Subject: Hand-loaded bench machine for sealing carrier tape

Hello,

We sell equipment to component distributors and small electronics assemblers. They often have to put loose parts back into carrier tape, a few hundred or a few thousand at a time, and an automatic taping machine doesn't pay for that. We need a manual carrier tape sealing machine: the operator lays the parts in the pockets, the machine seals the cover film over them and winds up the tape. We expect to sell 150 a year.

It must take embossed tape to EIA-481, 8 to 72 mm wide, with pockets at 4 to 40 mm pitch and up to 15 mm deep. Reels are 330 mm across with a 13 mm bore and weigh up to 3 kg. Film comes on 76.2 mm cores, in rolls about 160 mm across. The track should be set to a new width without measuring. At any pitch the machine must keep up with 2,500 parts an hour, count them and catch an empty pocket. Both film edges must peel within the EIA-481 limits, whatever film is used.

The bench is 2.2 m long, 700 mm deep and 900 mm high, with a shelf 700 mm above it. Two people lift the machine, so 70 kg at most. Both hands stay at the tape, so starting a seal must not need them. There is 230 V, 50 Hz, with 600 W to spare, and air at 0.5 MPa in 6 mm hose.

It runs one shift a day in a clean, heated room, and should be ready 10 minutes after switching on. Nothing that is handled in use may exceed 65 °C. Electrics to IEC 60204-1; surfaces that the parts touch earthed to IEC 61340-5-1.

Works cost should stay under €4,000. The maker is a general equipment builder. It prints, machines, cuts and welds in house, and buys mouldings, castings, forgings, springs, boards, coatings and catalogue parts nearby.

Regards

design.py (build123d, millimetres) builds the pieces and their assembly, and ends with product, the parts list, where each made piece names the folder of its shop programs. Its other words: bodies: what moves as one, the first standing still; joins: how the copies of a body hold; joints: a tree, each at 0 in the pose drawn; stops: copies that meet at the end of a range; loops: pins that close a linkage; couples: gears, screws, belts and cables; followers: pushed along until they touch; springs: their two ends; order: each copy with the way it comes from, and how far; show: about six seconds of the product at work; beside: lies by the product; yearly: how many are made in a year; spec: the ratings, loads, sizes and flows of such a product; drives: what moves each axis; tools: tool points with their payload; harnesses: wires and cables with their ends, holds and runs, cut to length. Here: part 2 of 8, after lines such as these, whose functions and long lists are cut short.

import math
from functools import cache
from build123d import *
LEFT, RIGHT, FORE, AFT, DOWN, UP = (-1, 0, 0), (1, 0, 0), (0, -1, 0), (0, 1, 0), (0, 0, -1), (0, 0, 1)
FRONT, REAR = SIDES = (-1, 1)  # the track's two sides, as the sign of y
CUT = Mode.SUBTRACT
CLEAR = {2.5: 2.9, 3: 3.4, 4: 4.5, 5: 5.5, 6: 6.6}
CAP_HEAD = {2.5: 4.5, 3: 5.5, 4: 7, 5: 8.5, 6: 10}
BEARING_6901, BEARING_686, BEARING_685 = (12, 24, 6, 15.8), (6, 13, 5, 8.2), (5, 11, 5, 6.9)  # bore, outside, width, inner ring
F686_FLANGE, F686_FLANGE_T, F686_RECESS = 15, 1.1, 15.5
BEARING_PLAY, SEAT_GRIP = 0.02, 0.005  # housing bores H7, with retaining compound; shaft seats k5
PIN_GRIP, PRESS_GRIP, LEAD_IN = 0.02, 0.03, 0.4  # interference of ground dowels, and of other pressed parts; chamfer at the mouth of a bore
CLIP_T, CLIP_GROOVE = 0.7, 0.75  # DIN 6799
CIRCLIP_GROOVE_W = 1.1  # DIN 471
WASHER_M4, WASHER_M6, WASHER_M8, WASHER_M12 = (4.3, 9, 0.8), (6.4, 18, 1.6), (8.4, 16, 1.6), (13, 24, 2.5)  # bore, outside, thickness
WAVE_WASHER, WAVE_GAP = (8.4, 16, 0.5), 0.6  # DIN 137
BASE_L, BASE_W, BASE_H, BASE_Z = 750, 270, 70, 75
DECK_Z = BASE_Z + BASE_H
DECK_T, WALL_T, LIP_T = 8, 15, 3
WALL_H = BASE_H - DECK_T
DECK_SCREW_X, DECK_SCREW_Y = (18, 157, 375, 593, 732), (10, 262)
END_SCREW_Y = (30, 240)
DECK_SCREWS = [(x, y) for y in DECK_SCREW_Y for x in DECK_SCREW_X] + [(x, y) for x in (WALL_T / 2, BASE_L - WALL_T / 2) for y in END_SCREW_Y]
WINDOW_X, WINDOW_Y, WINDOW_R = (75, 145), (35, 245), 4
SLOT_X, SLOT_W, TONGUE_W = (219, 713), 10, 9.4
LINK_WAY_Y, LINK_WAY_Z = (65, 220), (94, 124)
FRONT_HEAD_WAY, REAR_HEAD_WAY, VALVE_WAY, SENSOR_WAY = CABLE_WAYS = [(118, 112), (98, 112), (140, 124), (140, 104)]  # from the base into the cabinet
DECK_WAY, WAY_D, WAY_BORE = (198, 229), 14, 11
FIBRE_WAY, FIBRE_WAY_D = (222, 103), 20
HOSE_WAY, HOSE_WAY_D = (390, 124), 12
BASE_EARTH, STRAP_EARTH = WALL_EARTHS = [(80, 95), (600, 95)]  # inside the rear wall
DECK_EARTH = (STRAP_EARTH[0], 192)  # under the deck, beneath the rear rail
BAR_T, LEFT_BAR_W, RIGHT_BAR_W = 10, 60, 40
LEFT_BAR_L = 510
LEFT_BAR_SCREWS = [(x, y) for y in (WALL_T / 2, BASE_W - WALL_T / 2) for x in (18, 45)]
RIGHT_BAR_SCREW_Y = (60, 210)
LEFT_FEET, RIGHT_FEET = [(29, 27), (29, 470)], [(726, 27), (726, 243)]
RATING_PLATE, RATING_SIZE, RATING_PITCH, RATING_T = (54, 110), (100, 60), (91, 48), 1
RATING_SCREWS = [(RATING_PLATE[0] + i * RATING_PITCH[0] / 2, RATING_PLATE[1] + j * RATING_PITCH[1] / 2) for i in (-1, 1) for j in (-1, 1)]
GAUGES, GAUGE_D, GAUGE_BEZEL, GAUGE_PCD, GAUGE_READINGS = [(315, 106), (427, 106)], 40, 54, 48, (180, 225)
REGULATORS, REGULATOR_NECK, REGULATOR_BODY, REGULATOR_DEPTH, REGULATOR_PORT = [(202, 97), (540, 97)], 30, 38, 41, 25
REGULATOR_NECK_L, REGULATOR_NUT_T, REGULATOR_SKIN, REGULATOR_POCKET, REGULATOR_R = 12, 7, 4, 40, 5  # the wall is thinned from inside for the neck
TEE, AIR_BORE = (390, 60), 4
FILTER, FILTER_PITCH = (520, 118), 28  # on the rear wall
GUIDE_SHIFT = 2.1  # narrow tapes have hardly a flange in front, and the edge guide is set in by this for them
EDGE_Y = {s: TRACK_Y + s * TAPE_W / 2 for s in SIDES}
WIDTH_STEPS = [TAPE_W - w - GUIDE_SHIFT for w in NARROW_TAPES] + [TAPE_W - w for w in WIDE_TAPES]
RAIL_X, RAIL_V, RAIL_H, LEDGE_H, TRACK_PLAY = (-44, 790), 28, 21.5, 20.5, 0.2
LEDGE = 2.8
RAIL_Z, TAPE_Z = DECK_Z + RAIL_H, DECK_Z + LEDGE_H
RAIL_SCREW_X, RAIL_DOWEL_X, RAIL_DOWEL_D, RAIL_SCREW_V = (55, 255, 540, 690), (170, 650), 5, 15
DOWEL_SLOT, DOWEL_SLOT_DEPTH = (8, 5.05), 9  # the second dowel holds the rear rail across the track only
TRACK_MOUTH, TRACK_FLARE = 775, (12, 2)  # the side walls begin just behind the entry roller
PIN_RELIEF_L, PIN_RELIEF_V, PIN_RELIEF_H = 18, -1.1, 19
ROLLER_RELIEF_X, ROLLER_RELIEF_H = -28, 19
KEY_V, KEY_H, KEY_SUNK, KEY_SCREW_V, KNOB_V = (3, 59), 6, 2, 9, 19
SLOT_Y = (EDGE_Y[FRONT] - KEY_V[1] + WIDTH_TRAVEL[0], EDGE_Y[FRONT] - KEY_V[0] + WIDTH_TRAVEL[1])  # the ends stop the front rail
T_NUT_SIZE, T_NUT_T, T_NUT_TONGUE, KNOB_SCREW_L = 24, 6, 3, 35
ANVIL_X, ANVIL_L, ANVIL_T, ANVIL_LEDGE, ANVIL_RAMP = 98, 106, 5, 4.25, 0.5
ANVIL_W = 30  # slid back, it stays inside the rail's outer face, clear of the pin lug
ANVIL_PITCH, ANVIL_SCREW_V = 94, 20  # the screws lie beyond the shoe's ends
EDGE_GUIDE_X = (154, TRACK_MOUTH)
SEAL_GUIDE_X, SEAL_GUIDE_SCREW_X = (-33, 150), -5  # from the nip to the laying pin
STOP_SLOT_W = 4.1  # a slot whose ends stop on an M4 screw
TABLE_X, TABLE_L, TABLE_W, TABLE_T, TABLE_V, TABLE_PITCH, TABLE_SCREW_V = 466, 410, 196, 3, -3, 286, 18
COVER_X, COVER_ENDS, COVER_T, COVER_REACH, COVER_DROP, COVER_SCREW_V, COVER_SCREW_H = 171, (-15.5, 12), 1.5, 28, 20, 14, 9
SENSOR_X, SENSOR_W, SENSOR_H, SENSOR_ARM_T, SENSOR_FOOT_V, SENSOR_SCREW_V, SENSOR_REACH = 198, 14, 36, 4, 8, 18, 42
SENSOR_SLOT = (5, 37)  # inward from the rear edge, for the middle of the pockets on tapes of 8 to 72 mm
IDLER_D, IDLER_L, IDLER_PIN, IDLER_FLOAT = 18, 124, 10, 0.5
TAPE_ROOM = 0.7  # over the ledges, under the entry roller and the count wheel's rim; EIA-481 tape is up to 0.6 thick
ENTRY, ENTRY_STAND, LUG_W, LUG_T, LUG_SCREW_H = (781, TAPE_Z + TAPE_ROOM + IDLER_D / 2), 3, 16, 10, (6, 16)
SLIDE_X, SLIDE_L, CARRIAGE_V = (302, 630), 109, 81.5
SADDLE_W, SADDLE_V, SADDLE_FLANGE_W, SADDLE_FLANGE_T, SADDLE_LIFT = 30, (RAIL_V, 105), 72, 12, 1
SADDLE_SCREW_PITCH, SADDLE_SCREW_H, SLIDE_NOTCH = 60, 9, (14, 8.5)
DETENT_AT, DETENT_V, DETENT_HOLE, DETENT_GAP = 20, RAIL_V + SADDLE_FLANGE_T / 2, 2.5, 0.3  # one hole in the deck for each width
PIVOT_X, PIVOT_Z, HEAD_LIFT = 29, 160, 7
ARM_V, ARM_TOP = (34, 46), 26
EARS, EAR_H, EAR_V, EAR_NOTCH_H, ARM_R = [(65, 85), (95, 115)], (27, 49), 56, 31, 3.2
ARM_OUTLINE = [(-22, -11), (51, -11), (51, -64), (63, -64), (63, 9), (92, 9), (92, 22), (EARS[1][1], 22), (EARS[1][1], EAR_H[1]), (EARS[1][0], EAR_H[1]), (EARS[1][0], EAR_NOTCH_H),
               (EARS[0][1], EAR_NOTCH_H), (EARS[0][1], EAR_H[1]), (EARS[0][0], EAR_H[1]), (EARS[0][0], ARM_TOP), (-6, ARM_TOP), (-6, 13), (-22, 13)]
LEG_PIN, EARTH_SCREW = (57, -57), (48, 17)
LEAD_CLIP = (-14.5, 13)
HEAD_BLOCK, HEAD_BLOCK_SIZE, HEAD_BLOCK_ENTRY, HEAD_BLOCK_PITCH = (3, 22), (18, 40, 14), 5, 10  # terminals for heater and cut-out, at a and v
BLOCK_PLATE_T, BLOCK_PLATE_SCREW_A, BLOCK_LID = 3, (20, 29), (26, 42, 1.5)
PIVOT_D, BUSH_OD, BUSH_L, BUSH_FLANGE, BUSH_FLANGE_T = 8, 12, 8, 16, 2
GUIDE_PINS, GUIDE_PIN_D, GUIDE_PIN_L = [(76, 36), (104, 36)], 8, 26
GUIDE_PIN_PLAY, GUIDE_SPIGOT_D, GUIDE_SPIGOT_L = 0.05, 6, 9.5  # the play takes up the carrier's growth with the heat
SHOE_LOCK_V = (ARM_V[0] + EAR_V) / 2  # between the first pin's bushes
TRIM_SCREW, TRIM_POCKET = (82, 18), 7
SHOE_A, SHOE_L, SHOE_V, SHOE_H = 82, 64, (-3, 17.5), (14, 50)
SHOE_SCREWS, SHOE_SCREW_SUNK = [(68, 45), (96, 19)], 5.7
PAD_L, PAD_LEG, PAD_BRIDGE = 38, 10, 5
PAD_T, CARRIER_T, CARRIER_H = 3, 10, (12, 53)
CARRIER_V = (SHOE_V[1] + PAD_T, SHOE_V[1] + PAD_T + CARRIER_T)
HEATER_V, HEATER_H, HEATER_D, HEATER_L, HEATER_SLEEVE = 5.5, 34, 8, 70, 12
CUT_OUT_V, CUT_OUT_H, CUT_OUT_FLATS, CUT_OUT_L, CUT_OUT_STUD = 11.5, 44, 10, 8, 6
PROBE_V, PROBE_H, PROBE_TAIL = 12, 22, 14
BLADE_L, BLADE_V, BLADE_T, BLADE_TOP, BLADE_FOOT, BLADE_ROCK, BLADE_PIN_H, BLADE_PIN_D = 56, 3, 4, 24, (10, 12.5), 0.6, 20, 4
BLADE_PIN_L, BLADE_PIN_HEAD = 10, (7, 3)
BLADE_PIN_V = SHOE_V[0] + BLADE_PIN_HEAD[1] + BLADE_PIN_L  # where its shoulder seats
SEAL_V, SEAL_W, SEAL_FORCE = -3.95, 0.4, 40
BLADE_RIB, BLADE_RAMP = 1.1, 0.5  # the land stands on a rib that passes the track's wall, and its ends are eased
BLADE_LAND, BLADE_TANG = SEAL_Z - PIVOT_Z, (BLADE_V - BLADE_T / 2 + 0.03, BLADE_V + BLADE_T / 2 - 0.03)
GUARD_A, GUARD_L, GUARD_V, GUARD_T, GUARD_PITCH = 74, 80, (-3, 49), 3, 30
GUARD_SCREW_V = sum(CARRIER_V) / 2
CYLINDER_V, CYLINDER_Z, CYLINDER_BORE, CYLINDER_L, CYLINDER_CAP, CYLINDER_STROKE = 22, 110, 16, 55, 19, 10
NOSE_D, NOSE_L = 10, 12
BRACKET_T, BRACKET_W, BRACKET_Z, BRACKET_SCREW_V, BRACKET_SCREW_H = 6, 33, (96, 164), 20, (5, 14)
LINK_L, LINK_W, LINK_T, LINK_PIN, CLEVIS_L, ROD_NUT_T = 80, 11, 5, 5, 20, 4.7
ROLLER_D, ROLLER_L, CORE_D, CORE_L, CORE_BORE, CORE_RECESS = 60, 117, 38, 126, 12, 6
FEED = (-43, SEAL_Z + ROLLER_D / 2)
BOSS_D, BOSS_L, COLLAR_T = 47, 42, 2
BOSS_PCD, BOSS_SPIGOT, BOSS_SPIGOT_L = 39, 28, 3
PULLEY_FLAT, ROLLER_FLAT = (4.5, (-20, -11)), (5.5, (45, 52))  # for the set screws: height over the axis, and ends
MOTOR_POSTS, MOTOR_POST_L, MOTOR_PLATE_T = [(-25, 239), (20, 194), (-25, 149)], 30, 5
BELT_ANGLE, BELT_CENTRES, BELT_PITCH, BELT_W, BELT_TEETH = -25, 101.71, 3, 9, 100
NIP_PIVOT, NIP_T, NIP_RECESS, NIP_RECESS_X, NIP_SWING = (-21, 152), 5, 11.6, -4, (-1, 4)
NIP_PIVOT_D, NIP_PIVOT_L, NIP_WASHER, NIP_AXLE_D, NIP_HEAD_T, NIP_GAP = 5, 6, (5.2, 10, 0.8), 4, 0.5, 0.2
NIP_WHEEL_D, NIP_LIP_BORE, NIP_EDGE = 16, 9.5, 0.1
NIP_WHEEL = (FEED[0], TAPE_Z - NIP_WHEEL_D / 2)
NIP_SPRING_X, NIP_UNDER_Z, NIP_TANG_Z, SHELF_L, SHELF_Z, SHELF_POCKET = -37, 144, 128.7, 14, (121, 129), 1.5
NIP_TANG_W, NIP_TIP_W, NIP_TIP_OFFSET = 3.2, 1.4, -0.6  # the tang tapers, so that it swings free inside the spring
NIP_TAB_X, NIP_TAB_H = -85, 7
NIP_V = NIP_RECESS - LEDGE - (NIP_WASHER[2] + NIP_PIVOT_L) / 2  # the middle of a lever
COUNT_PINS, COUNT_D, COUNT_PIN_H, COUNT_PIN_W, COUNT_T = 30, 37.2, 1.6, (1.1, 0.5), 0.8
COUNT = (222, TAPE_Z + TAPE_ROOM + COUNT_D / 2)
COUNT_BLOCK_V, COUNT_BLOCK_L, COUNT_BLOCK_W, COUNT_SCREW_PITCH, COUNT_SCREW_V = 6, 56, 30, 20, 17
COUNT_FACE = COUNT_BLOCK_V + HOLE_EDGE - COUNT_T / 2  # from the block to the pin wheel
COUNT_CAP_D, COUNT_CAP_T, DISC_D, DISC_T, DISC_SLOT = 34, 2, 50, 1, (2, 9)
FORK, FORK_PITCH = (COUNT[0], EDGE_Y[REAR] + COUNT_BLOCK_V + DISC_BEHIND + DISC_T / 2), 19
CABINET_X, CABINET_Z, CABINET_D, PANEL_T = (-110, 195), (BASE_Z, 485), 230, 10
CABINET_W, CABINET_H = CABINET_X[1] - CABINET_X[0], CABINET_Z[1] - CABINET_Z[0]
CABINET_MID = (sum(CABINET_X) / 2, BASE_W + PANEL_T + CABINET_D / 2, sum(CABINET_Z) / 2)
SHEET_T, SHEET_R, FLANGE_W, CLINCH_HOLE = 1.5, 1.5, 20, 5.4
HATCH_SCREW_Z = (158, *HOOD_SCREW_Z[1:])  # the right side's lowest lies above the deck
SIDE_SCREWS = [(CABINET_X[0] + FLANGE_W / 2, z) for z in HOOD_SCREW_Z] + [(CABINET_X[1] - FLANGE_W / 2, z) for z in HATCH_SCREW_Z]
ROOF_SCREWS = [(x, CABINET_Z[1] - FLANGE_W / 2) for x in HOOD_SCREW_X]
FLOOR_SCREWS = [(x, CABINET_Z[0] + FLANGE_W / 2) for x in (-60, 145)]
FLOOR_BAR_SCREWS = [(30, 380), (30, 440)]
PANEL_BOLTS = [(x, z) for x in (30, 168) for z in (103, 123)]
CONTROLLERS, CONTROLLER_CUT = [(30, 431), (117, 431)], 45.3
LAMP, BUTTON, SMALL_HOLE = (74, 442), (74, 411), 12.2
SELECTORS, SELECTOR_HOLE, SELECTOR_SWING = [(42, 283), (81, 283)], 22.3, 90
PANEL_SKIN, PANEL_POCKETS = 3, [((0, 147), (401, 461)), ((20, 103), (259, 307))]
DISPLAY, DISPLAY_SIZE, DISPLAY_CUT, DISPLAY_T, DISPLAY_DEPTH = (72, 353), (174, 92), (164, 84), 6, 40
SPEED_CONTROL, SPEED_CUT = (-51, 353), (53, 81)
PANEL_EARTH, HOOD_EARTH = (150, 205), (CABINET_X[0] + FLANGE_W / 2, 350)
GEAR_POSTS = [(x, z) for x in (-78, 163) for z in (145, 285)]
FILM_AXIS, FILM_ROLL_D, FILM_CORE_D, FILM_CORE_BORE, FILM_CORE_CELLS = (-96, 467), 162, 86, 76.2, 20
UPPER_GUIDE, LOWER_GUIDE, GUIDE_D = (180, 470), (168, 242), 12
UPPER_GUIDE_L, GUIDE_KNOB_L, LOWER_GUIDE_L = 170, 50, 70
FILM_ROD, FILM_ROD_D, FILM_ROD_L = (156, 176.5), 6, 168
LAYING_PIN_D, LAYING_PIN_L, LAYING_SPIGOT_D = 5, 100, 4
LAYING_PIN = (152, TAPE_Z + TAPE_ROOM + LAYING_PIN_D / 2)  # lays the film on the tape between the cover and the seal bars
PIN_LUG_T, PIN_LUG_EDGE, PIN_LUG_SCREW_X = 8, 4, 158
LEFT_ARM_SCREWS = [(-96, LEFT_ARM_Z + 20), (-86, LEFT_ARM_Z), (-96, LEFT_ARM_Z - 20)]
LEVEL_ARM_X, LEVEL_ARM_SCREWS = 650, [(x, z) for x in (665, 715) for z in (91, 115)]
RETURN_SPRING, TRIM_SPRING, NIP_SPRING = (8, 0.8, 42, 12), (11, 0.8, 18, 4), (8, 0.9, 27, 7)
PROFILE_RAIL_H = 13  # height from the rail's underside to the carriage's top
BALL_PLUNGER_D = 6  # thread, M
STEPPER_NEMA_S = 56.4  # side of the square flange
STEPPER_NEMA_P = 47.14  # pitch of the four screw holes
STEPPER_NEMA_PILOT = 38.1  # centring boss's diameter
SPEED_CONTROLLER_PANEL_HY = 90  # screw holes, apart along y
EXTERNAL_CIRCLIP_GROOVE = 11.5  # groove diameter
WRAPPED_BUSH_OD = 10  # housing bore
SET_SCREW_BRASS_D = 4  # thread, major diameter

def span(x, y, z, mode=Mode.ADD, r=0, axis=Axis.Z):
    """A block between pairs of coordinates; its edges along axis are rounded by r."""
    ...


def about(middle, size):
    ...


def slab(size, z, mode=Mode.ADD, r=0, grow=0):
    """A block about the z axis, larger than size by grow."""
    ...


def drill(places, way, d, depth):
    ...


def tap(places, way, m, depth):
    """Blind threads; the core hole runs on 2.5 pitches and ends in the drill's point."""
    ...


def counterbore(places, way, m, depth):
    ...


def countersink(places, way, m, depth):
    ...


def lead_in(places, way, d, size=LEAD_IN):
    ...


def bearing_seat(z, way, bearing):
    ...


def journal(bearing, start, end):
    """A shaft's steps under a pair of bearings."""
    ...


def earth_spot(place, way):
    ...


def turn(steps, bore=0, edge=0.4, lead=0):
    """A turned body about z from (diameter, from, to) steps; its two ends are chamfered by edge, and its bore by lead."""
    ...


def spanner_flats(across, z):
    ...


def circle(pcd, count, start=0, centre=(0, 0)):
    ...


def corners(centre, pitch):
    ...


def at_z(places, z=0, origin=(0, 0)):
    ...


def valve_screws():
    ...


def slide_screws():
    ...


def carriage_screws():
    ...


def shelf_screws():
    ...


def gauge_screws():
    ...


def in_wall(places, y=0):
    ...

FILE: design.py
def make_deck():
    rail_y = EDGE_Y[REAR] + RAIL_SCREW_V
    with BuildPart() as deck:
        span((0, BASE_L), (LIP_T, BASE_W), (-DECK_T, 0))
        span(WINDOW_X, WINDOW_Y, (-DECK_T, 0), CUT, WINDOW_R)
        with BuildSketch():
            with Locations(*[(x, sum(SLOT_Y) / 2) for x in SLOT_X]):
                SlotOverall(SLOT_Y[1] - SLOT_Y[0], SLOT_W, rotation=90)
        extrude(amount=-DECK_T, mode=CUT)
        counterbore(at_z(DECK_SCREWS), DOWN, 4, DECK_T)
        drill([(x, rail_y, 0) for x in RAIL_SCREW_X], DOWN, CLEAR[5], DECK_T)
        drill([(x, rail_y, 0) for x in RAIL_DOWEL_X], DOWN, RAIL_DOWEL_D - PIN_GRIP, DECK_T)
        drill(at_z([DECK_WAY]), DOWN, WAY_D, DECK_T)
        drill([(x + DETENT_AT, EDGE_Y[FRONT] - DETENT_V + step, 0) for x in SLIDE_X for step in WIDTH_STEPS], DOWN, DETENT_HOLE, DECK_T)
        drill(at_z([*valve_screws(), *slide_screws(), TEE, *[(x, FORK[1]) for x in about(FORK[0], FORK_PITCH)]]), DOWN, 3, DECK_T)
        drill(at_z([DECK_EARTH]), DOWN, 4, DECK_T)
        earth_spot((*DECK_EARTH, -DECK_T), UP)
    return deck.part


def make_front_wall():
    with BuildPart() as wall:
        span((0, BASE_L), (0, WALL_T), (0, BASE_H))
        span((0, BASE_L), (LIP_T, WALL_T), (WALL_H, BASE_H), CUT)  # rebate for the deck
        drill(in_wall(GAUGES), AFT, GAUGE_D + 1, WALL_T)
        drill(in_wall(REGULATORS), AFT, REGULATOR_NECK + 1, WALL_T)
        for x, _, z in in_wall(REGULATORS):
            span(about(x, REGULATOR_POCKET), (REGULATOR_SKIN, WALL_T), (-2 * REGULATOR_R, z + REGULATOR_POCKET / 2), CUT, REGULATOR_R, Axis.Y)
        tap(in_wall(gauge_screws()), AFT, 2.5, 6)
        tap(in_wall(RATING_SCREWS), AFT, 3, 6)
        tap([(x, DECK_SCREW_Y[0], WALL_H) for x in DECK_SCREW_X], DOWN, 4, 10)
        tap(at_z(LEFT_BAR_SCREWS[:2]), UP, 5, 12)
    return wall.part


def make_rear_wall():
    origin = (0, BASE_W - WALL_T)
    with BuildPart() as wall:
        span((0, BASE_L), (0, WALL_T), (0, WALL_H))
        drill(in_wall(CABLE_WAYS), AFT, WAY_D + 2, WALL_T)
        drill(in_wall([HOSE_WAY]), AFT, HOSE_WAY_D, WALL_T)
        drill(in_wall([FIBRE_WAY]), AFT, FIBRE_WAY_D, WALL_T)
        drill(in_wall(PANEL_BOLTS + LEVEL_ARM_SCREWS), AFT, 6, WALL_T)
        drill(in_wall([(x, FILTER[1] + 10) for x in about(FILTER[0], FILTER_PITCH)] + shelf_screws() + WALL_EARTHS), AFT, 4, WALL_T)
        for place in in_wall(WALL_EARTHS):
            earth_spot(place, AFT)
        tap(at_z([(x, DECK_SCREW_Y[1]) for x in DECK_SCREW_X], WALL_H, origin), DOWN, 4, 10)
        tap(at_z(LEFT_BAR_SCREWS[2:], 0, origin), UP, 5, 12)
    return wall.part


def make_left_wall():
    with BuildPart() as wall:
        span((0, WALL_T), (WALL_T, BASE_W - WALL_T), (0, WALL_H))
        span((0, WALL_T), LINK_WAY_Y, [z - BASE_Z for z in LINK_WAY_Z], CUT, 8, Axis.X)
        tap([(WALL_T / 2, y, WALL_H) for y in END_SCREW_Y], DOWN, 4, 10)
    return wall.part


def make_right_wall():
    with BuildPart() as wall:
        span((0, WALL_T), (WALL_T, BASE_W - WALL_T), (0, WALL_H - BAR_T))
        tap([(WALL_T / 2, y, WALL_H - BAR_T) for y in END_SCREW_Y], DOWN, 4, 10)
        tap([(WALL_T / 2, y, 0) for y in RIGHT_BAR_SCREW_Y], UP, 5, 12)
    return wall.part


def make_left_foot_bar():
    with BuildPart() as bar:
        span((0, LEFT_BAR_W), (0, LEFT_BAR_L), (0, BAR_T))
        drill(at_z(LEFT_FEET), UP, 10, BAR_T)
        drill(at_z(FLOOR_BAR_SCREWS), UP, 4, BAR_T)
        countersink(at_z(LEFT_BAR_SCREWS), UP, 5, BAR_T)
    return bar.part


def make_right_foot_bar():
    with BuildPart() as bar:
        span((-RIGHT_BAR_W, 0), (WALL_T, BASE_W - WALL_T), (0, BAR_T))
        drill(at_z(RIGHT_FEET, 0, (BASE_L, 0)), UP, 10, BAR_T)
        countersink([(-WALL_T / 2, y, 0) for y in RIGHT_BAR_SCREW_Y], UP, 5, BAR_T)
    return bar.part


def make_rating_plate():
    with BuildPart() as plate:
        with BuildSketch():
            RectangleRounded(*RATING_SIZE, 2)
            with GridLocations(*RATING_PITCH, 2, 2):
                Circle(CLEAR[3] / 2, mode=CUT)
        extrude(amount=RATING_T)
    return plate.part


# Track; y = 0 is the tape's edge

def rail(s):
    inner, outer = -s * LEDGE, s * RAIL_V
    with BuildPart() as bar:
        span(RAIL_X, (inner, outer), (0, RAIL_H))
        span(RAIL_X, (inner, s * TRACK_PLAY), (LEDGE_H, RAIL_H), CUT)  # tape track, EIA-481
        span((RAIL_X[0], ROLLER_RELIEF_X), (inner, outer), (ROLLER_RELIEF_H, RAIL_H), CUT)
        span((RAIL_X[0] - 10, NIP_RECESS_X), (inner - s * 10, inner + s * NIP_RECESS), (0, RAIL_H), CUT, 5.5)
        span(about(ANVIL_X, ANVIL_L + 0.2), (inner, outer), (LEDGE_H - ANVIL_T, RAIL_H), CUT)
        tap([(x, s * ANVIL_SCREW_V, LEDGE_H - ANVIL_T) for x in about(ANVIL_X, ANVIL_PITCH)], DOWN, 4, 9)
        tap([(x, s * TABLE_SCREW_V, RAIL_H) for x in about(TABLE_X, TABLE_PITCH)], DOWN, 4, 11)
        tap([(PIVOT_X, outer, PIVOT_Z - DECK_Z)], (0, -s, 0), 6, 12)
        tap([(RAIL_X[0], s * BRACKET_SCREW_V, h) for h in BRACKET_SCREW_H], RIGHT, 4, 12)
        drill([(NIP_PIVOT[0], outer, NIP_PIVOT[1] - DECK_Z)], (0, -s, 0), 4, RAIL_V)
    return bar.part


def make_front_rail():
    with BuildPart() as bar:
        add(rail(FRONT))
        span(RAIL_X, (-RAIL_V, LEDGE), (LEDGE_H, RAIL_H), CUT)  # the edge guide and the seal guide lie here
        tap([(SEAL_GUIDE_SCREW_X, -ANVIL_SCREW_V, LEDGE_H)], DOWN, 4, 9)
        for x in SLOT_X:
            span(about(x, TONGUE_W + 0.1), (-RAIL_V, LEDGE), (0, KEY_SUNK), CUT)
        for x in SLIDE_X:
            span(about(x, SLIDE_NOTCH[0]), (-RAIL_V, LEDGE), (0, SLIDE_NOTCH[1]), CUT)
            tap([(at, -RAIL_V, SADDLE_SCREW_H) for at in about(x, SADDLE_SCREW_PITCH)], AFT, 4, 10)
        drill([(x, -KNOB_V, 0) for x in SLOT_X], UP, CLEAR[6], RAIL_H)
        tap([(x, -KEY_SCREW_V, KEY_SUNK) for x in SLOT_X], UP, 3, 8)
        tap([(COVER_X, -COVER_SCREW_V, RAIL_H)], DOWN, 4, 8)
        tap([(COVER_X, -RAIL_V, COVER_SCREW_H)], AFT, 4, 8)
    return bar.part


def make_rear_rail():
    with BuildPart() as bar:
        add(rail(REAR))
        span((TRACK_MOUTH, RAIL_X[1]), (-LEDGE, RAIL_V), (LEDGE_H, RAIL_H), CUT)
        span((ANVIL_X, EDGE_GUIDE_X[0]), (-LEDGE, RAIL_V), (LEDGE_H, RAIL_H), CUT)  # room for the laying pin
        with BuildSketch(Plane.XY.offset(LEDGE_H)):  # the track's mouth is flared
            start = TRACK_MOUTH - TRACK_FLARE[0]
            Polygon((start, 0), (TRACK_MOUTH, 0), (TRACK_MOUTH, TRACK_PLAY + TRACK_FLARE[1]), (start, TRACK_PLAY), align=None)
        extrude(amount=RAIL_H, mode=CUT)
        span(about(COUNT[0], PIN_RELIEF_L), (-10, PIN_RELIEF_V), (PIN_RELIEF_H, RAIL_H), CUT, 3.5)  # room for the count wheel's pins
        tap([(x, RAIL_SCREW_V, 0) for x in RAIL_SCREW_X], UP, 5, 10)
        drill([(RAIL_DOWEL_X[0], RAIL_SCREW_V, 0)], UP, RAIL_DOWEL_D, RAIL_H)
        with BuildSketch():
            with Locations((RAIL_DOWEL_X[1], RAIL_SCREW_V)):
                SlotOverall(*DOWEL_SLOT)
        extrude(amount=DOWEL_SLOT_DEPTH, mode=CUT)
        counterbore([(x, COUNT_SCREW_V, 0) for x in about(COUNT[0], COUNT_SCREW_PITCH)], UP, 4, RAIL_H)
        tap([(SENSOR_X, SENSOR_SCREW_V, RAIL_H)], DOWN, 4, 11)
        tap([(x, RAIL_V, h) for x in (PIN_LUG_SCREW_X, ENTRY[0]) for h in LUG_SCREW_H], FORE, 4, 12)
    return bar.part


def track_wall(ends, slots):
    """The track's front wall. It lies at one end of its slots for wide tapes, and is set in to the other for narrow ones."""
    (left, right), wall = ends, -TRACK_PLAY
    with BuildPart() as guide:
        with BuildSketch():
            Polygon((left, -RAIL_V), (right, -RAIL_V), (right, wall - TRACK_FLARE[1]), (right - TRACK_FLARE[0], wall), (left, wall), align=None)
            for places, v, width in slots:
                with Locations(*[(x, -v - GUIDE_SHIFT / 2) for x in places]):
                    SlotCenterToCenter(GUIDE_SHIFT, width, rotation=90, mode=CUT)
        extrude(amount=RAIL_H - LEDGE_H)
    return guide.part


def make_edge_guide():
    return track_wall(EDGE_GUIDE_X, [([COVER_X], COVER_SCREW_V, CLEAR[4]), (SLOT_X, KNOB_V, CLEAR[6]), (about(TABLE_X, TABLE_PITCH), TABLE_SCREW_V, STOP_SLOT_W)])


def make_seal_guide():
    return track_wall(SEAL_GUIDE_X, [([SEAL_GUIDE_SCREW_X, *about(ANVIL_X, ANVIL_PITCH)], ANVIL_SCREW_V, STOP_SLOT_W)])


@cache
def make_saddle():
    """Holds the front rail square on a carriage, and carries the loading plate."""
    with BuildPart() as saddle:
        with BuildSketch(Plane.XY.offset(SADDLE_LIFT)) as plan:
            with Locations((0, -SADDLE_V[0])):
                Rectangle(SADDLE_FLANGE_W, SADDLE_FLANGE_T, align=(Align.CENTER, Align.MAX))
                Rectangle(SADDLE_W, SADDLE_V[1] - SADDLE_V[0], align=(Align.CENTER, Align.MAX))
            fillet(plan.vertices().group_by(Axis.Y)[1].sort_by(Axis.X)[1:3], 3.2)
        extrude(amount=RAIL_H - SADDLE_LIFT)
        span(about(0, SADDLE_FLANGE_W), (-SADDLE_V[1], -SADDLE_V[0] - SADDLE_FLANGE_T), (0, PROFILE_RAIL_H), CUT)
        span(about(0, SLIDE_NOTCH[0]), [-v for v in SADDLE_V], (0, PROFILE_RAIL_H), CUT)
        counterbore(at_z(carriage_screws(), RAIL_H), DOWN, 3, RAIL_H)
        drill([(x, -SADDLE_V[0], SADDLE_SCREW_H) for x in about(0, SADDLE_SCREW_PITCH)], FORE, CLEAR[4], SADDLE_FLANGE_T)
        drill([(DETENT_AT, -DETENT_V, RAIL_H)], DOWN, BALL_PLUNGER_D, RAIL_H)
    return saddle.part


@cache
def make_rail_key():
    """Runs clear in its slot, and stops the rail at the slot's ends."""
    with BuildPart() as key:
        with BuildSketch():
            with Locations((0, -sum(KEY_V) / 2)):
                SlotOverall(KEY_V[1] - KEY_V[0], TONGUE_W, rotation=90)
        extrude(amount=KEY_H)
        drill([(0, -KNOB_V, 0)], UP, CLEAR[6], KEY_H)
        countersink([(0, -KEY_SCREW_V, 0)], UP, 3, KEY_H)
    return key.part


@cache
def make_t_nut():
    with BuildPart() as nut:
        span(about(0, T_NUT_SIZE), about(0, T_NUT_SIZE - 4), (-T_NUT_T, 0))
        span(about(0, TONGUE_W), about(0, T_NUT_SIZE - 4), (0, T_NUT_TONGUE))
        drill([(0, 0, T_NUT_TONGUE)], DOWN, 6, T_NUT_T + T_NUT_TONGUE)
    return nut.part


@cache
def make_anvil():
    """For narrow tapes it is slid back in its slots, flush with the ledge."""
    with BuildPart() as anvil:
        span(about(0, ANVIL_L), (-ANVIL_LEDGE, ANVIL_W - ANVIL_LEDGE), (-ANVIL_T, 0))
        chamfer(anvil.edges().filter_by(Axis.Y).group_by(Axis.Z)[-1], ANVIL_RAMP)  # the tape runs on over these
        with BuildSketch():
            with Locations(*[(x, ANVIL_SCREW_V - (ANVIL_LEDGE - LEDGE) / 2) for x in about(0, ANVIL_PITCH)]):
                SlotCenterToCenter(ANVIL_LEDGE - LEDGE, STOP_SLOT_W, rotation=90)
        extrude(amount=-ANVIL_T, mode=CUT)
    return anvil.part


@cache
def make_loading_plate():
    """Laps the tape's edge, and so keeps it in the track."""
    with BuildPart() as plate:
        span(about(0, TABLE_L), (TABLE_V, TABLE_V + TABLE_W), (0, TABLE_T), r=2)
        drill([(x, TABLE_SCREW_V, 0) for x in about(0, TABLE_PITCH)], UP, CLEAR[4], TABLE_T)
    return plate.part


def make_tape_cover():
    """Keeps the parts in their pockets up to where the film lands."""
    face = -RAIL_V - 2 * WASHER_M4[2]  # two washers lie between its leg and the rail
    with BuildPart() as cover:
        with BuildSketch(Plane.YZ.offset(COVER_ENDS[0])) as section:
            Polygon((COVER_REACH, 0), (COVER_REACH, COVER_T), (face - COVER_T, COVER_T), (face - COVER_T, -COVER_DROP), (face, -COVER_DROP), (face, 0), align=None)
            fillet(section.vertices().sort_by_distance((face, 0, 0))[0], COVER_T)
            fillet(section.vertices().sort_by_distance((face - COVER_T, COVER_T, 0))[0], 2 * COVER_T)
        extrude(amount=COVER_ENDS[1] - COVER_ENDS[0])
        drill([(0, -COVER_SCREW_V, 0)], UP, CLEAR[4], COVER_T)
        drill([(0, face, COVER_SCREW_H - RAIL_H)], FORE, CLEAR[4], COVER_T)
    return cover.part


def make_sensor_bracket():
    with BuildPart() as bracket:
        span(about(0, SENSOR_W), (-SENSOR_REACH, RAIL_V), (0, SENSOR_H))
        span(about(0, SENSOR_W), (-SENSOR_REACH - 10, SENSOR_FOOT_V), (-10, SENSOR_H - SENSOR_ARM_T), CUT, 5.5, Axis.X)
        with BuildSketch(Plane.XY.offset(SENSOR_H)):
            with Locations((0, -sum(SENSOR_SLOT) / 2)):
                SlotCenterToCenter(SENSOR_SLOT[1] - SENSOR_SLOT[0], 4.2, rotation=90)
        extrude(amount=-SENSOR_ARM_T, mode=CUT)
        counterbore([(0, SENSOR_SCREW_V, SENSOR_H)], DOWN, 4, SENSOR_H)
    return bracket.part


def make_entry_lug():
    with BuildPart() as lug:
        with BuildSketch():
            Circle(LUG_W / 2)
            Rectangle(LUG_W, ENTRY[1] - DECK_Z, align=(Align.CENTER, Align.MAX))
            Circle(4, mode=CUT)
            with Locations(*[(0, DECK_Z + h - ENTRY[1]) for h in LUG_SCREW_H]):
                Circle(CLEAR[4] / 2, mode=CUT)
        extrude(amount=-LUG_T)
    return lug.part


def make_pin_lug():
    """Stands on the deck, which sets the laying pin's height."""
    with BuildPart() as lug:
        span((-PIN_LUG_EDGE, LUG_W - PIN_LUG_EDGE), (DECK_Z - LAYING_PIN[1], PIN_LUG_EDGE), (-PIN_LUG_T, 0), r=1.5)
        drill([(0, 0, 0)], DOWN, LAYING_SPIGOT_D, PIN_LUG_T)
        drill(at_z([(PIN_LUG_SCREW_X, DECK_Z + h) for h in LUG_SCREW_H], 0, LAYING_PIN), DOWN, CLEAR[4], PIN_LUG_T)
    return lug.part


def make_laying_pin():
    with BuildPart() as pin:
        turn([(LAYING_SPIGOT_D + PRESS_GRIP, 0.5 - PIN_LUG_T, 0), (LAYING_PIN_D, 0, LAYING_PIN_L)])
    return pin.part


def idler_post(stand):
    end = stand + IDLER_L + IDLER_FLOAT
    with BuildPart() as post:
        turn([(8, -10, -2), (6.2, -2, 0), (GUIDE_D, 0, stand), (IDLER_PIN - 0.15, stand, end), (6, end, end + CLIP_GROOVE), (7.8, end + CLIP_GROOVE, end + 2.5)])
        spanner_flats(10, (0, min(stand, 8)))
    return post.part


def make_entry_post():
    return idler_post(ENTRY_STAND)


def make_lower_guide_post():
    return idler_post(LOWER_GUIDE_L)


@cache
def make_guide_roller():
    with BuildPart() as roller:
        turn([(IDLER_D, 0, IDLER_L)], IDLER_PIN, 1)
    return roller.part


# Sealing heads; the origin lies on the pivot, at the tape's edge

def on_head(places, y):
    return [(a, y, h) for a, h in places]


def head_arm(s):
    inner, outer, way = s * ARM_V[0], s * ARM_V[1], (0, s, 0)
    thick = ARM_V[1] - ARM_V[0]
    with BuildPart() as arm:
        with BuildSketch(Plane.XZ.offset(-inner)) as side:
            Polygon(*ARM_OUTLINE, align=None)
            fillet(side.vertices(), ARM_R)
        extrude(amount=thick, dir=way)
        for ear in EARS:
            span(ear, (outer, s * EAR_V), EAR_H, r=ARM_R, axis=Axis.Y)
        drill([(0, inner, 0)], way, BUSH_OD, thick)
        drill(on_head([LEG_PIN], inner), way, 5, thick)
        drill(on_head([EARTH_SCREW], inner), way, 5, thick)
        earth_spot(*on_head([EARTH_SCREW], outer), (0, -s, 0))
        drill(on_head(GUIDE_PINS, inner), way, WRAPPED_BUSH_OD, EAR_V - ARM_V[0])
        drill([(EARS[0][0], s * SHOE_LOCK_V, GUIDE_PINS[0][1])], RIGHT, SET_SCREW_BRASS_D, GUIDE_PINS[0][0] - EARS[0][0])
        drill(on_head([TRIM_SCREW], outer), (0, -s, 0), CLEAR[4] - 0.3, thick)
        drill(on_head([TRIM_SCREW], inner), way, TRIM_SPRING[0] + 1, TRIM_POCKET)
        tap(on_head([LEAD_CLIP], (inner + outer) / 2), DOWN, 4, 8)
        tap([(a, (inner + outer) / 2, ARM_TOP) for a in BLOCK_PLATE_SCREW_A], DOWN, 3, 6)
    return arm.part


def make_front_head_arm():
    return head_arm(FRONT)


def make_rear_head_arm():
    return head_arm(REAR)


def shoe_carrier(s):
    outer, way = s * CARRIER_V[1], (0, -s, 0)
    with BuildPart() as carrier:
        span(about(SHOE_A, SHOE_L), [s * v for v in CARRIER_V], CARRIER_H)
        drill(on_head(GUIDE_PINS, outer), way, GUIDE_SPIGOT_D, CARRIER_T)
        drill(on_head([TRIM_SCREW], outer), way, 4, CARRIER_T)
        drill(on_head(SHOE_SCREWS, outer), way, CLEAR[4], CARRIER_T)
        drill(on_head(SHOE_SCREWS, outer), way, CAP_HEAD[4] + 1, SHOE_SCREW_SUNK)
        tap([(a, s * GUARD_SCREW_V, CARRIER_H[1]) for a in about(GUARD_A, GUARD_PITCH)], DOWN, 3, 6)
    return carrier.part


def make_front_shoe_carrier():
    return shoe_carrier(FRONT)


def make_rear_shoe_carrier():
    return shoe_carrier(REAR)


@cache
def make_guide_pin():
    """Pressed into the carrier; a washer on the first pin's end stops the slide."""
    with BuildPart() as pin:
        turn([(GUIDE_SPIGOT_D + PRESS_GRIP, -GUIDE_SPIGOT_L, 0), (GUIDE_PIN_D - GUIDE_PIN_PLAY, 0, GUIDE_PIN_L)])
        tap([(0, 0, GUIDE_PIN_L)], DOWN, 4, 8.5)
    return pin.part


def shoe(s):
    ends, pin = about(SHOE_A, SHOE_L), [(SHOE_A, s * SHOE_V[0], BLADE_PIN_H)]
    with BuildPart() as block:
        span(ends, [s * v for v in SHOE_V], SHOE_H)
        span(ends, about(s * BLADE_V, BLADE_T), (SHOE_H[0], BLADE_TOP + BLADE_ROCK), CUT)  # the gap above the blade lets it rock
        drill([(ends[0], s * HEATER_V, HEATER_H)], RIGHT, HEATER_D, SHOE_L)
        drill([(SHOE_A, s * HEATER_V, SHOE_H[1])], DOWN, 4, SHOE_H[1] - HEATER_H)
        drill(pin, (0, s, 0), BLADE_PIN_HEAD[0] + 1, BLADE_PIN_HEAD[1] + 0.1)  # the blade's pin unscrews toward the opened track
        drill(pin, (0, s, 0), BLADE_PIN_D, BLADE_PIN_V - SHOE_V[0])
        drill(pin, (0, s, 0), 3, SHOE_V[1] - SHOE_V[0])
        tap([(ends[0], s * CUT_OUT_V, CUT_OUT_H)], RIGHT, 4, CUT_OUT_STUD + 2)
        tap([(ends[0], s * PROBE_V, PROBE_H)], RIGHT, 4, 10)
        tap(on_head(SHOE_SCREWS, s * SHOE_V[1]), (0, -s, 0), 4, 8.6)
    return block.part


def make_front_shoe():
    return shoe(FRONT)


def make_rear_shoe():
    return shoe(REAR)


@cache
def make_seal_bar():
    land, rib, (inner, outer) = BLADE_LAND, BLADE_LAND + BLADE_RIB, BLADE_TANG
    with BuildPart() as blade:
        with BuildSketch(Plane.YZ) as section:
            Polygon((SEAL_V, land), (SEAL_V + SEAL_W, land), (SEAL_V + SEAL_W, rib), (SEAL_V + SEAL_W + BLADE_FOOT[0] - rib, BLADE_FOOT[0]), (outer, BLADE_FOOT[0]),
                    (outer, BLADE_TOP), (inner, BLADE_TOP), (inner, BLADE_FOOT[1]), (SEAL_V, BLADE_FOOT[1]), align=None)
            fillet(section.vertices().sort_by_distance((inner, BLADE_FOOT[1], 0))[0], 0.5)
        extrude(amount=BLADE_L / 2, both=True)
        chamfer(blade.edges().filter_by(Axis.Y).group_by(Axis.Z)[0], BLADE_RAMP)
        drill([(0, inner, BLADE_PIN_H)], AFT, BLADE_PIN_D + 0.2, BLADE_T)
    return blade.part


@cache
def make_insulating_pad():
    """Bears only round the screws; air parts the rest of the shoe from its carrier."""
    with BuildPart() as pad:
        span(about(0, PAD_L), SHOE_H, (0, PAD_T), r=1)
        span(about(0, PAD_L - 2 * PAD_LEG), (0, SHOE_H[1] - PAD_BRIDGE), (0, PAD_T), CUT, 3)
        drill(at_z(SHOE_SCREWS, 0, (SHOE_A, 0)), UP, CLEAR[4], PAD_T)
    return pad.part


@cache
def make_head_guard():
    with BuildPart() as guard:
        span(about(0, GUARD_L), GUARD_V, (0, GUARD_T), r=1.5)
        drill([(a, GUARD_SCREW_V, 0) for a in about(0, GUARD_PITCH)], UP, CLEAR[3], GUARD_T)
    return guard.part


def block_screws():
    return [(HEAD_BLOCK[0], v) for v in about(HEAD_BLOCK[1], 2 * HEAD_BLOCK_PITCH)]


@cache
def make_terminal_plate():
    (left, right), inner, tail = about(HEAD_BLOCK[0], HEAD_BLOCK_SIZE[0]), HEAD_BLOCK[1] - HEAD_BLOCK_SIZE[1] / 2, BLOCK_PLATE_SCREW_A[1] + 5
    with BuildPart() as plate:
        with BuildSketch() as outline:
            Polygon((left, inner), (right, inner), (right, ARM_V[0]), (tail, ARM_V[0]), (tail, ARM_V[1]), (left, ARM_V[1]), align=None)
            fillet(outline.vertices(), 2)
            with Locations(*block_screws()):
                Circle(1.5, mode=CUT)
            with Locations(*[(a, sum(ARM_V) / 2) for a in BLOCK_PLATE_SCREW_A]):
                Circle(CLEAR[3] / 2, mode=CUT)
        extrude(amount=BLOCK_PLATE_T / 2, both=True)
    return plate.part


@cache
def make_terminal_lid():
    """Shuts the wells of the clamping screws."""
    with BuildPart() as lid:
        slab(BLOCK_LID, (0, BLOCK_LID[2]), r=1.5)
        drill(at_z(block_screws(), 0, HEAD_BLOCK), UP, CLEAR[3], BLOCK_LID[2])
    return lid.part


@cache
def make_pivot_stud():
    collar, end = ARM_V[0] - BUSH_FLANGE_T - RAIL_V, ARM_V[1] + BUSH_FLANGE_T - RAIL_V + WAVE_GAP
    with BuildPart() as stud:
        turn([(6, -10, -2), (4.6, -2, 0), (13, 0, collar), (PIVOT_D - 0.03, collar, end), (6, end, end + CLIP_GROOVE), (PIVOT_D - 0.03, end + CLIP_GROOVE, end + 2.5)])
        spanner_flats(11, (0, collar))
    return stud.part

@cache
def make_link_stud():
    body = ARM_V[0] - CYLINDER_V - LINK_T / 2 - 0.1
    end = body + LINK_T + 0.2
    with BuildPart() as stud:
        turn([(5, -10, -1.6), (3.9, -1.6, 0), (10, 0, body), (LINK_PIN - 0.05, body, end), (4, end, end + CLIP_GROOVE), (LINK_PIN - 0.05, end + CLIP_GROOVE, end + 2.2)])
        spanner_flats(8, (0, body))
    return stud.part


@cache
def make_link():
    with BuildPart() as link:
        with BuildSketch():
            with Locations((LINK_L / 2, 0)):
                SlotCenterToCenter(LINK_L, LINK_W)
            with Locations((0, 0), (LINK_L, 0)):
                Circle(LINK_PIN / 2, mode=CUT)
        extrude(amount=LINK_T / 2, both=True)
    return link.part


def cylinder_bracket(s):
    with BuildPart() as bracket:
        span((-BRACKET_T, 0), (-s, s * BRACKET_W), [z - DECK_Z for z in BRACKET_Z])
        span((0, SHELF_L), (-s, s * BRACKET_W), [z - DECK_Z for z in SHELF_Z])
        span((-BRACKET_T, 0), (-s * 10, s * (NIP_RECESS + 1)), (-5, 30), CUT, 4, Axis.X)  # room for the nip wheel
        drill([(0, s * CYLINDER_V, CYLINDER_Z - DECK_Z)], LEFT, NOSE_D + 0.2, BRACKET_T)
        drill([(0, s * BRACKET_SCREW_V, h) for h in BRACKET_SCREW_H], LEFT, CLEAR[4], BRACKET_T)
        drill([(NIP_SPRING_X - RAIL_X[0], s * NIP_V, SHELF_Z[1] - DECK_Z)], DOWN, 8.5, SHELF_POCKET)
    return bracket.part


def make_front_cylinder_bracket():
    return cylinder_bracket(FRONT)


def make_rear_cylinder_bracket():
    return cylinder_bracket(REAR)


@cache
def make_nip_lever():
    """A finger on its tab opens the nip."""
    wheel = (NIP_WHEEL[0] - NIP_PIVOT[0], NIP_WHEEL[1] - NIP_PIVOT[1])
    under, tang, tab = NIP_UNDER_Z - NIP_PIVOT[1], NIP_SPRING_X - NIP_PIVOT[0], NIP_TAB_X - NIP_PIVOT[0]
    with BuildPart() as lever:
        with BuildSketch() as side:
            Polygon((6, under), (6, 6), (wheel[0] + 5, wheel[1] + 5.5), (wheel[0] - 6, wheel[1] + 5.5),
                    (wheel[0] - 6, under + NIP_TAB_H), (tab, under + NIP_TAB_H), (tab, under), align=None)
            fillet(side.vertices(), 3)
            root, tip, end = about(tang, NIP_TANG_W), about(tang + NIP_TIP_OFFSET, NIP_TIP_W), NIP_TANG_Z - NIP_PIVOT[1]
            Polygon((root[0], under), (tip[0], end), (tip[1], end), (root[1], under), align=None)  # the tang carries the spring and ends the swing
            Circle(NIP_PIVOT_D / 2, mode=CUT)
            with Locations(wheel):
                Circle(NIP_AXLE_D / 2, mode=CUT)
        extrude(amount=NIP_T / 2, both=True)
    return lever.part


@cache
def make_nip_axle():
    """Its head keeps the bearing on, and its shoulder stops on the lever."""
    bore, _, width, inner = BEARING_685
    shoulder = width + NIP_GAP
    with BuildPart() as axle:
        turn([(inner - 0.2, -NIP_HEAD_T, 0), (bore + SEAT_GRIP, 0, shoulder), (NIP_AXLE_D + PRESS_GRIP, shoulder, shoulder + NIP_T - 0.2)], edge=0.2)
    return axle.part


@cache
def make_nip_wheel():
    """Its tread reaches as far under the tape as the ledge does, and so bears on a narrow tape's front flange too."""
    width = BEARING_685[2]
    with BuildPart() as wheel:
        turn([(NIP_WHEEL_D, -NIP_HEAD_T, width)], NIP_LIP_BORE, NIP_EDGE)
        bearing_seat(width, DOWN, BEARING_685)
    return wheel.part


# Count wheel; z runs forward from the block's face

def make_count_block():
    drop, seat = COUNT[1] - RAIL_Z, BEARING_686[1] + BEARING_PLAY
    with BuildPart() as block:
        with BuildSketch():
            Circle(COUNT_BLOCK_W / 2)
            Rectangle(COUNT_BLOCK_W, drop, align=(Align.CENTER, Align.MAX))
            Circle(seat / 2, mode=CUT)
        extrude(amount=-COUNT_BLOCK_L)
        for z, way in ((0, DOWN), (-COUNT_BLOCK_L, UP)):
            drill([(0, 0, z)], way, F686_RECESS, F686_FLANGE_T)
            lead_in([(0, 0, z + way[2] * F686_FLANGE_T)], way, seat)
        tap([(x, -drop, COUNT_BLOCK_V - COUNT_SCREW_V) for x in about(0, COUNT_SCREW_PITCH)], AFT, 4, 9)
    return block.part


def make_count_shaft():
    rear, nose = -COUNT_BLOCK_L - 0.1, COUNT_FACE + COUNT_T - 0.1
    with BuildPart() as shaft:
        turn([(5, rear - 12, rear), *journal(BEARING_686, rear, 0), (8, 0, 1), (COUNT_BLOCK_W, 1, COUNT_FACE), (10, COUNT_FACE, nose)], edge=0.2)
        tap([(0, 0, nose)], DOWN, 3, 5)
    return shaft.part


def make_pin_wheel():
    root, foot, tip = COUNT_D / 2, *[w / 2 for w in COUNT_PIN_W]
    with BuildPart() as wheel:
        with BuildSketch():
            Circle(root)
            with PolarLocations(root, COUNT_PINS, -90):  # for EIA-481 sprocket holes, 1.5 at 4
                Polygon((-0.2, -foot), (TAPE_ROOM, -foot), (COUNT_PIN_H, -tip), (COUNT_PIN_H, tip), (TAPE_ROOM, foot), (-0.2, foot), align=None)
            Circle(5.05, mode=CUT)
        extrude(amount=COUNT_T)
    return wheel.part


def make_pin_wheel_cap():
    with BuildPart() as cap:
        turn([(COUNT_CAP_D, 0, COUNT_CAP_T)], CLEAR[3], 0)
        chamfer(cap.faces().sort_by(Axis.Z)[-1].outer_wire().edges(), 0.4)
    return cap.part


def make_slotted_disc():
    with BuildPart() as disc:
        with BuildSketch():
            Circle(DISC_D / 2)
            with PolarLocations(DISC_D / 2, COUNT_PINS, -90):
                Rectangle(2 * DISC_SLOT[1], DISC_SLOT[0], mode=CUT)
            Circle(2.55, mode=CUT)
        extrude(amount=DISC_T)
    return disc.part


# Feed; z runs forward from the cabinet's face

def make_feed_boss():
    with BuildPart() as boss:
        turn([(BOSS_SPIGOT - 0.05, -BOSS_SPIGOT_L, 0), (BOSS_D, 0, BOSS_L)], BEARING_6901[1] - 3)
        bearing_seat(-BOSS_SPIGOT_L, UP, BEARING_6901)
        bearing_seat(BOSS_L, DOWN, BEARING_6901)
        tap(at_z(circle(BOSS_PCD, 3, 60)), UP, 4, 12)
    return boss.part


def make_feed_shaft():
    seat, clip = BOSS_L + COLLAR_T, -BOSS_SPIGOT_L
    end = seat + CORE_L - CORE_RECESS - 0.5
    with BuildPart() as shaft:
        turn([(9.98, -33, -8), (BEARING_6901[0] + SEAT_GRIP, -8, clip - CIRCLIP_GROOVE_W), (EXTERNAL_CIRCLIP_GROOVE, clip - CIRCLIP_GROOVE_W, clip),
              *journal(BEARING_6901, clip, BOSS_L), (15.5, BOSS_L, seat), (CORE_BORE - 0.03, seat, end)])
        for height, z in (PULLEY_FLAT, ROLLER_FLAT):
            span((height, CORE_BORE), about(0, CORE_BORE), z, CUT)
        tap([(0, 0, end)], DOWN, 6, 12)
    return shaft.part


def make_roller_core():
    with BuildPart() as core:
        turn([(CORE_D, 0, CORE_L)], CORE_BORE, lead=LEAD_IN)
        drill([(0, 0, CORE_L)], DOWN, 26, CORE_RECESS)
        drill([(0, 0, (CORE_L - ROLLER_L) / 2)], RIGHT, 4, CORE_D / 2)
    return core.part


def make_roller_tyre():
    with BuildPart() as tyre:
        turn([(ROLLER_D, 0, ROLLER_L)], CORE_D, 1.5)
    return tyre.part


@cache
def make_motor_post():
    with BuildPart() as post:
        turn([(10, 0, MOTOR_POST_L)])
        tap([(0, 0, 0)], UP, 5, 10)
        tap([(0, 0, MOTOR_POST_L)], DOWN, 5, 10)
    return post.part


def make_motor_plate():
    """The origin lies on the roller's axis and x runs along the belt; the slots let the belt be tensioned."""
    posts = [Vector(x - FEED[0], z - FEED[1]).rotate(Axis.Z, -BELT_ANGLE) for x, z in MOTOR_POSTS]
    half = STEPPER_NEMA_S / 2 + 4
    with BuildPart() as plate:
        with BuildSketch() as outline:
            Polygon((22, -46), (50, -46), (BELT_CENTRES + half, -half), (BELT_CENTRES + half, half), (10, 58), (-16, 58), (-16, 36), align=None)
            fillet(outline.vertices(), 5)
            with Locations(*posts):
                SlotCenterToCenter(4, CLEAR[5], mode=CUT)
            with Locations((BELT_CENTRES, 0)):
                Circle(STEPPER_NEMA_PILOT / 2 + 0.1, mode=CUT)
                with GridLocations(STEPPER_NEMA_P, STEPPER_NEMA_P, 2, 2):
                    Circle(2, mode=CUT)
        extrude(amount=MOTOR_PLATE_T)
    return plate.part


# Cabinet

def cut_out(centre, size, depth):
    """A window for a square body, with the cutter run out at its corners."""
    span(about(centre[0], size[0]), about(centre[1], size[1]), (-depth, 0), CUT)
    drill(at_z(corners(centre, (size[0] - 3, size[1] - 3))), DOWN, 4.4, depth)


def make_front_plate():
    """x and y are the machine's x and z; z runs forward from the face."""
    with BuildPart() as plate:
        span(CABINET_X, CABINET_Z, (-PANEL_T, 0))
        for x, y in PANEL_POCKETS:
            span(x, y, (-PANEL_T, -PANEL_SKIN), CUT, 6)
        for place in CONTROLLERS:
            cut_out(place, (CONTROLLER_CUT, CONTROLLER_CUT), PANEL_SKIN)  # IEC 61554, 48 x 48
        cut_out(DISPLAY, DISPLAY_CUT, PANEL_T)
        cut_out(SPEED_CONTROL, SPEED_CUT, PANEL_T)
        drill(at_z(SELECTORS), DOWN, SELECTOR_HOLE, PANEL_SKIN)
        drill(at_z([LAMP, BUTTON]), DOWN, SMALL_HOLE, PANEL_SKIN)
        drill(at_z([FEED]), DOWN, BOSS_SPIGOT, PANEL_T)
        drill(at_z(CABLE_WAYS), DOWN, WAY_D, PANEL_T)
        drill(at_z(PANEL_BOLTS), DOWN, CLEAR[6], PANEL_T)
        drill(at_z([FILM_AXIS, UPPER_GUIDE, LOWER_GUIDE, FILM_ROD]), DOWN, 8, PANEL_T)
        drill(at_z(FLOOR_SCREWS + [(SPEED_CONTROL[0], z) for z in about(SPEED_CONTROL[1], SPEED_CONTROLLER_PANEL_HY)]), DOWN, 4, PANEL_T)
        counterbore(at_z(MOTOR_POSTS + LEFT_ARM_SCREWS), DOWN, 5, PANEL_T)
        countersink(at_z(circle(BOSS_PCD, 3, 60, FEED), -PANEL_T), UP, 4, PANEL_T)
        tap(at_z(GEAR_POSTS + [PANEL_EARTH], -PANEL_T), UP, 4, 6.5)
        earth_spot((*PANEL_EARTH, -PANEL_T), UP)
        countersink(at_z(SIDE_SCREWS + ROOF_SCREWS), DOWN, 4, PANEL_T)
    return plate.part


def channel(length, trim, front_holes, back_holes, front_d=CLINCH_HOLE):
    """A cabinet wall: the outer face lies on z = 0, two mitred flanges stand up along x."""
    half = CABINET_D / 2
    with BuildPart() as wall:
        with BuildSketch(Plane.YZ):
            with Locations((0, FLANGE_W)):
                RectangleRounded(CABINET_D, 2 * FLANGE_W, SHEET_R + SHEET_T)
                RectangleRounded(CABINET_D - 2 * SHEET_T, 2 * (FLANGE_W - SHEET_T), SHEET_R, mode=CUT)
                Rectangle(CABINET_D, FLANGE_W, align=(Align.CENTER, Align.MIN), mode=CUT)
        extrude(amount=length / 2, both=True)
        for y in (-half, half):
            with BuildSketch(Plane.XZ.offset(y)):
                end, bend = length / 2 - trim, SHEET_R + SHEET_T
                Polygon((end, 0), (length, 0), (length, FLANGE_W), (end - FLANGE_W + bend, FLANGE_W), (end, bend), align=None)
                mirror(about=Plane.YZ)
            extrude(amount=bend, both=True, mode=CUT)
        drill([(x, -half, FLANGE_W / 2) for x in front_holes], AFT, front_d, SHEET_T)
        drill([(x, half, FLANGE_W / 2) for x in back_holes], FORE, CLINCH_HOLE, SHEET_T)
    return wall.part


def make_hood_right_side():
    """Comes off by itself, for the belt, the instruments and the head leads; nothing is wired to it."""
    holes = [z - CABINET_MID[2] for z in HATCH_SCREW_Z]  # x runs up
    return channel(CABINET_H - 2 * SHEET_T, 2, holes, holes)
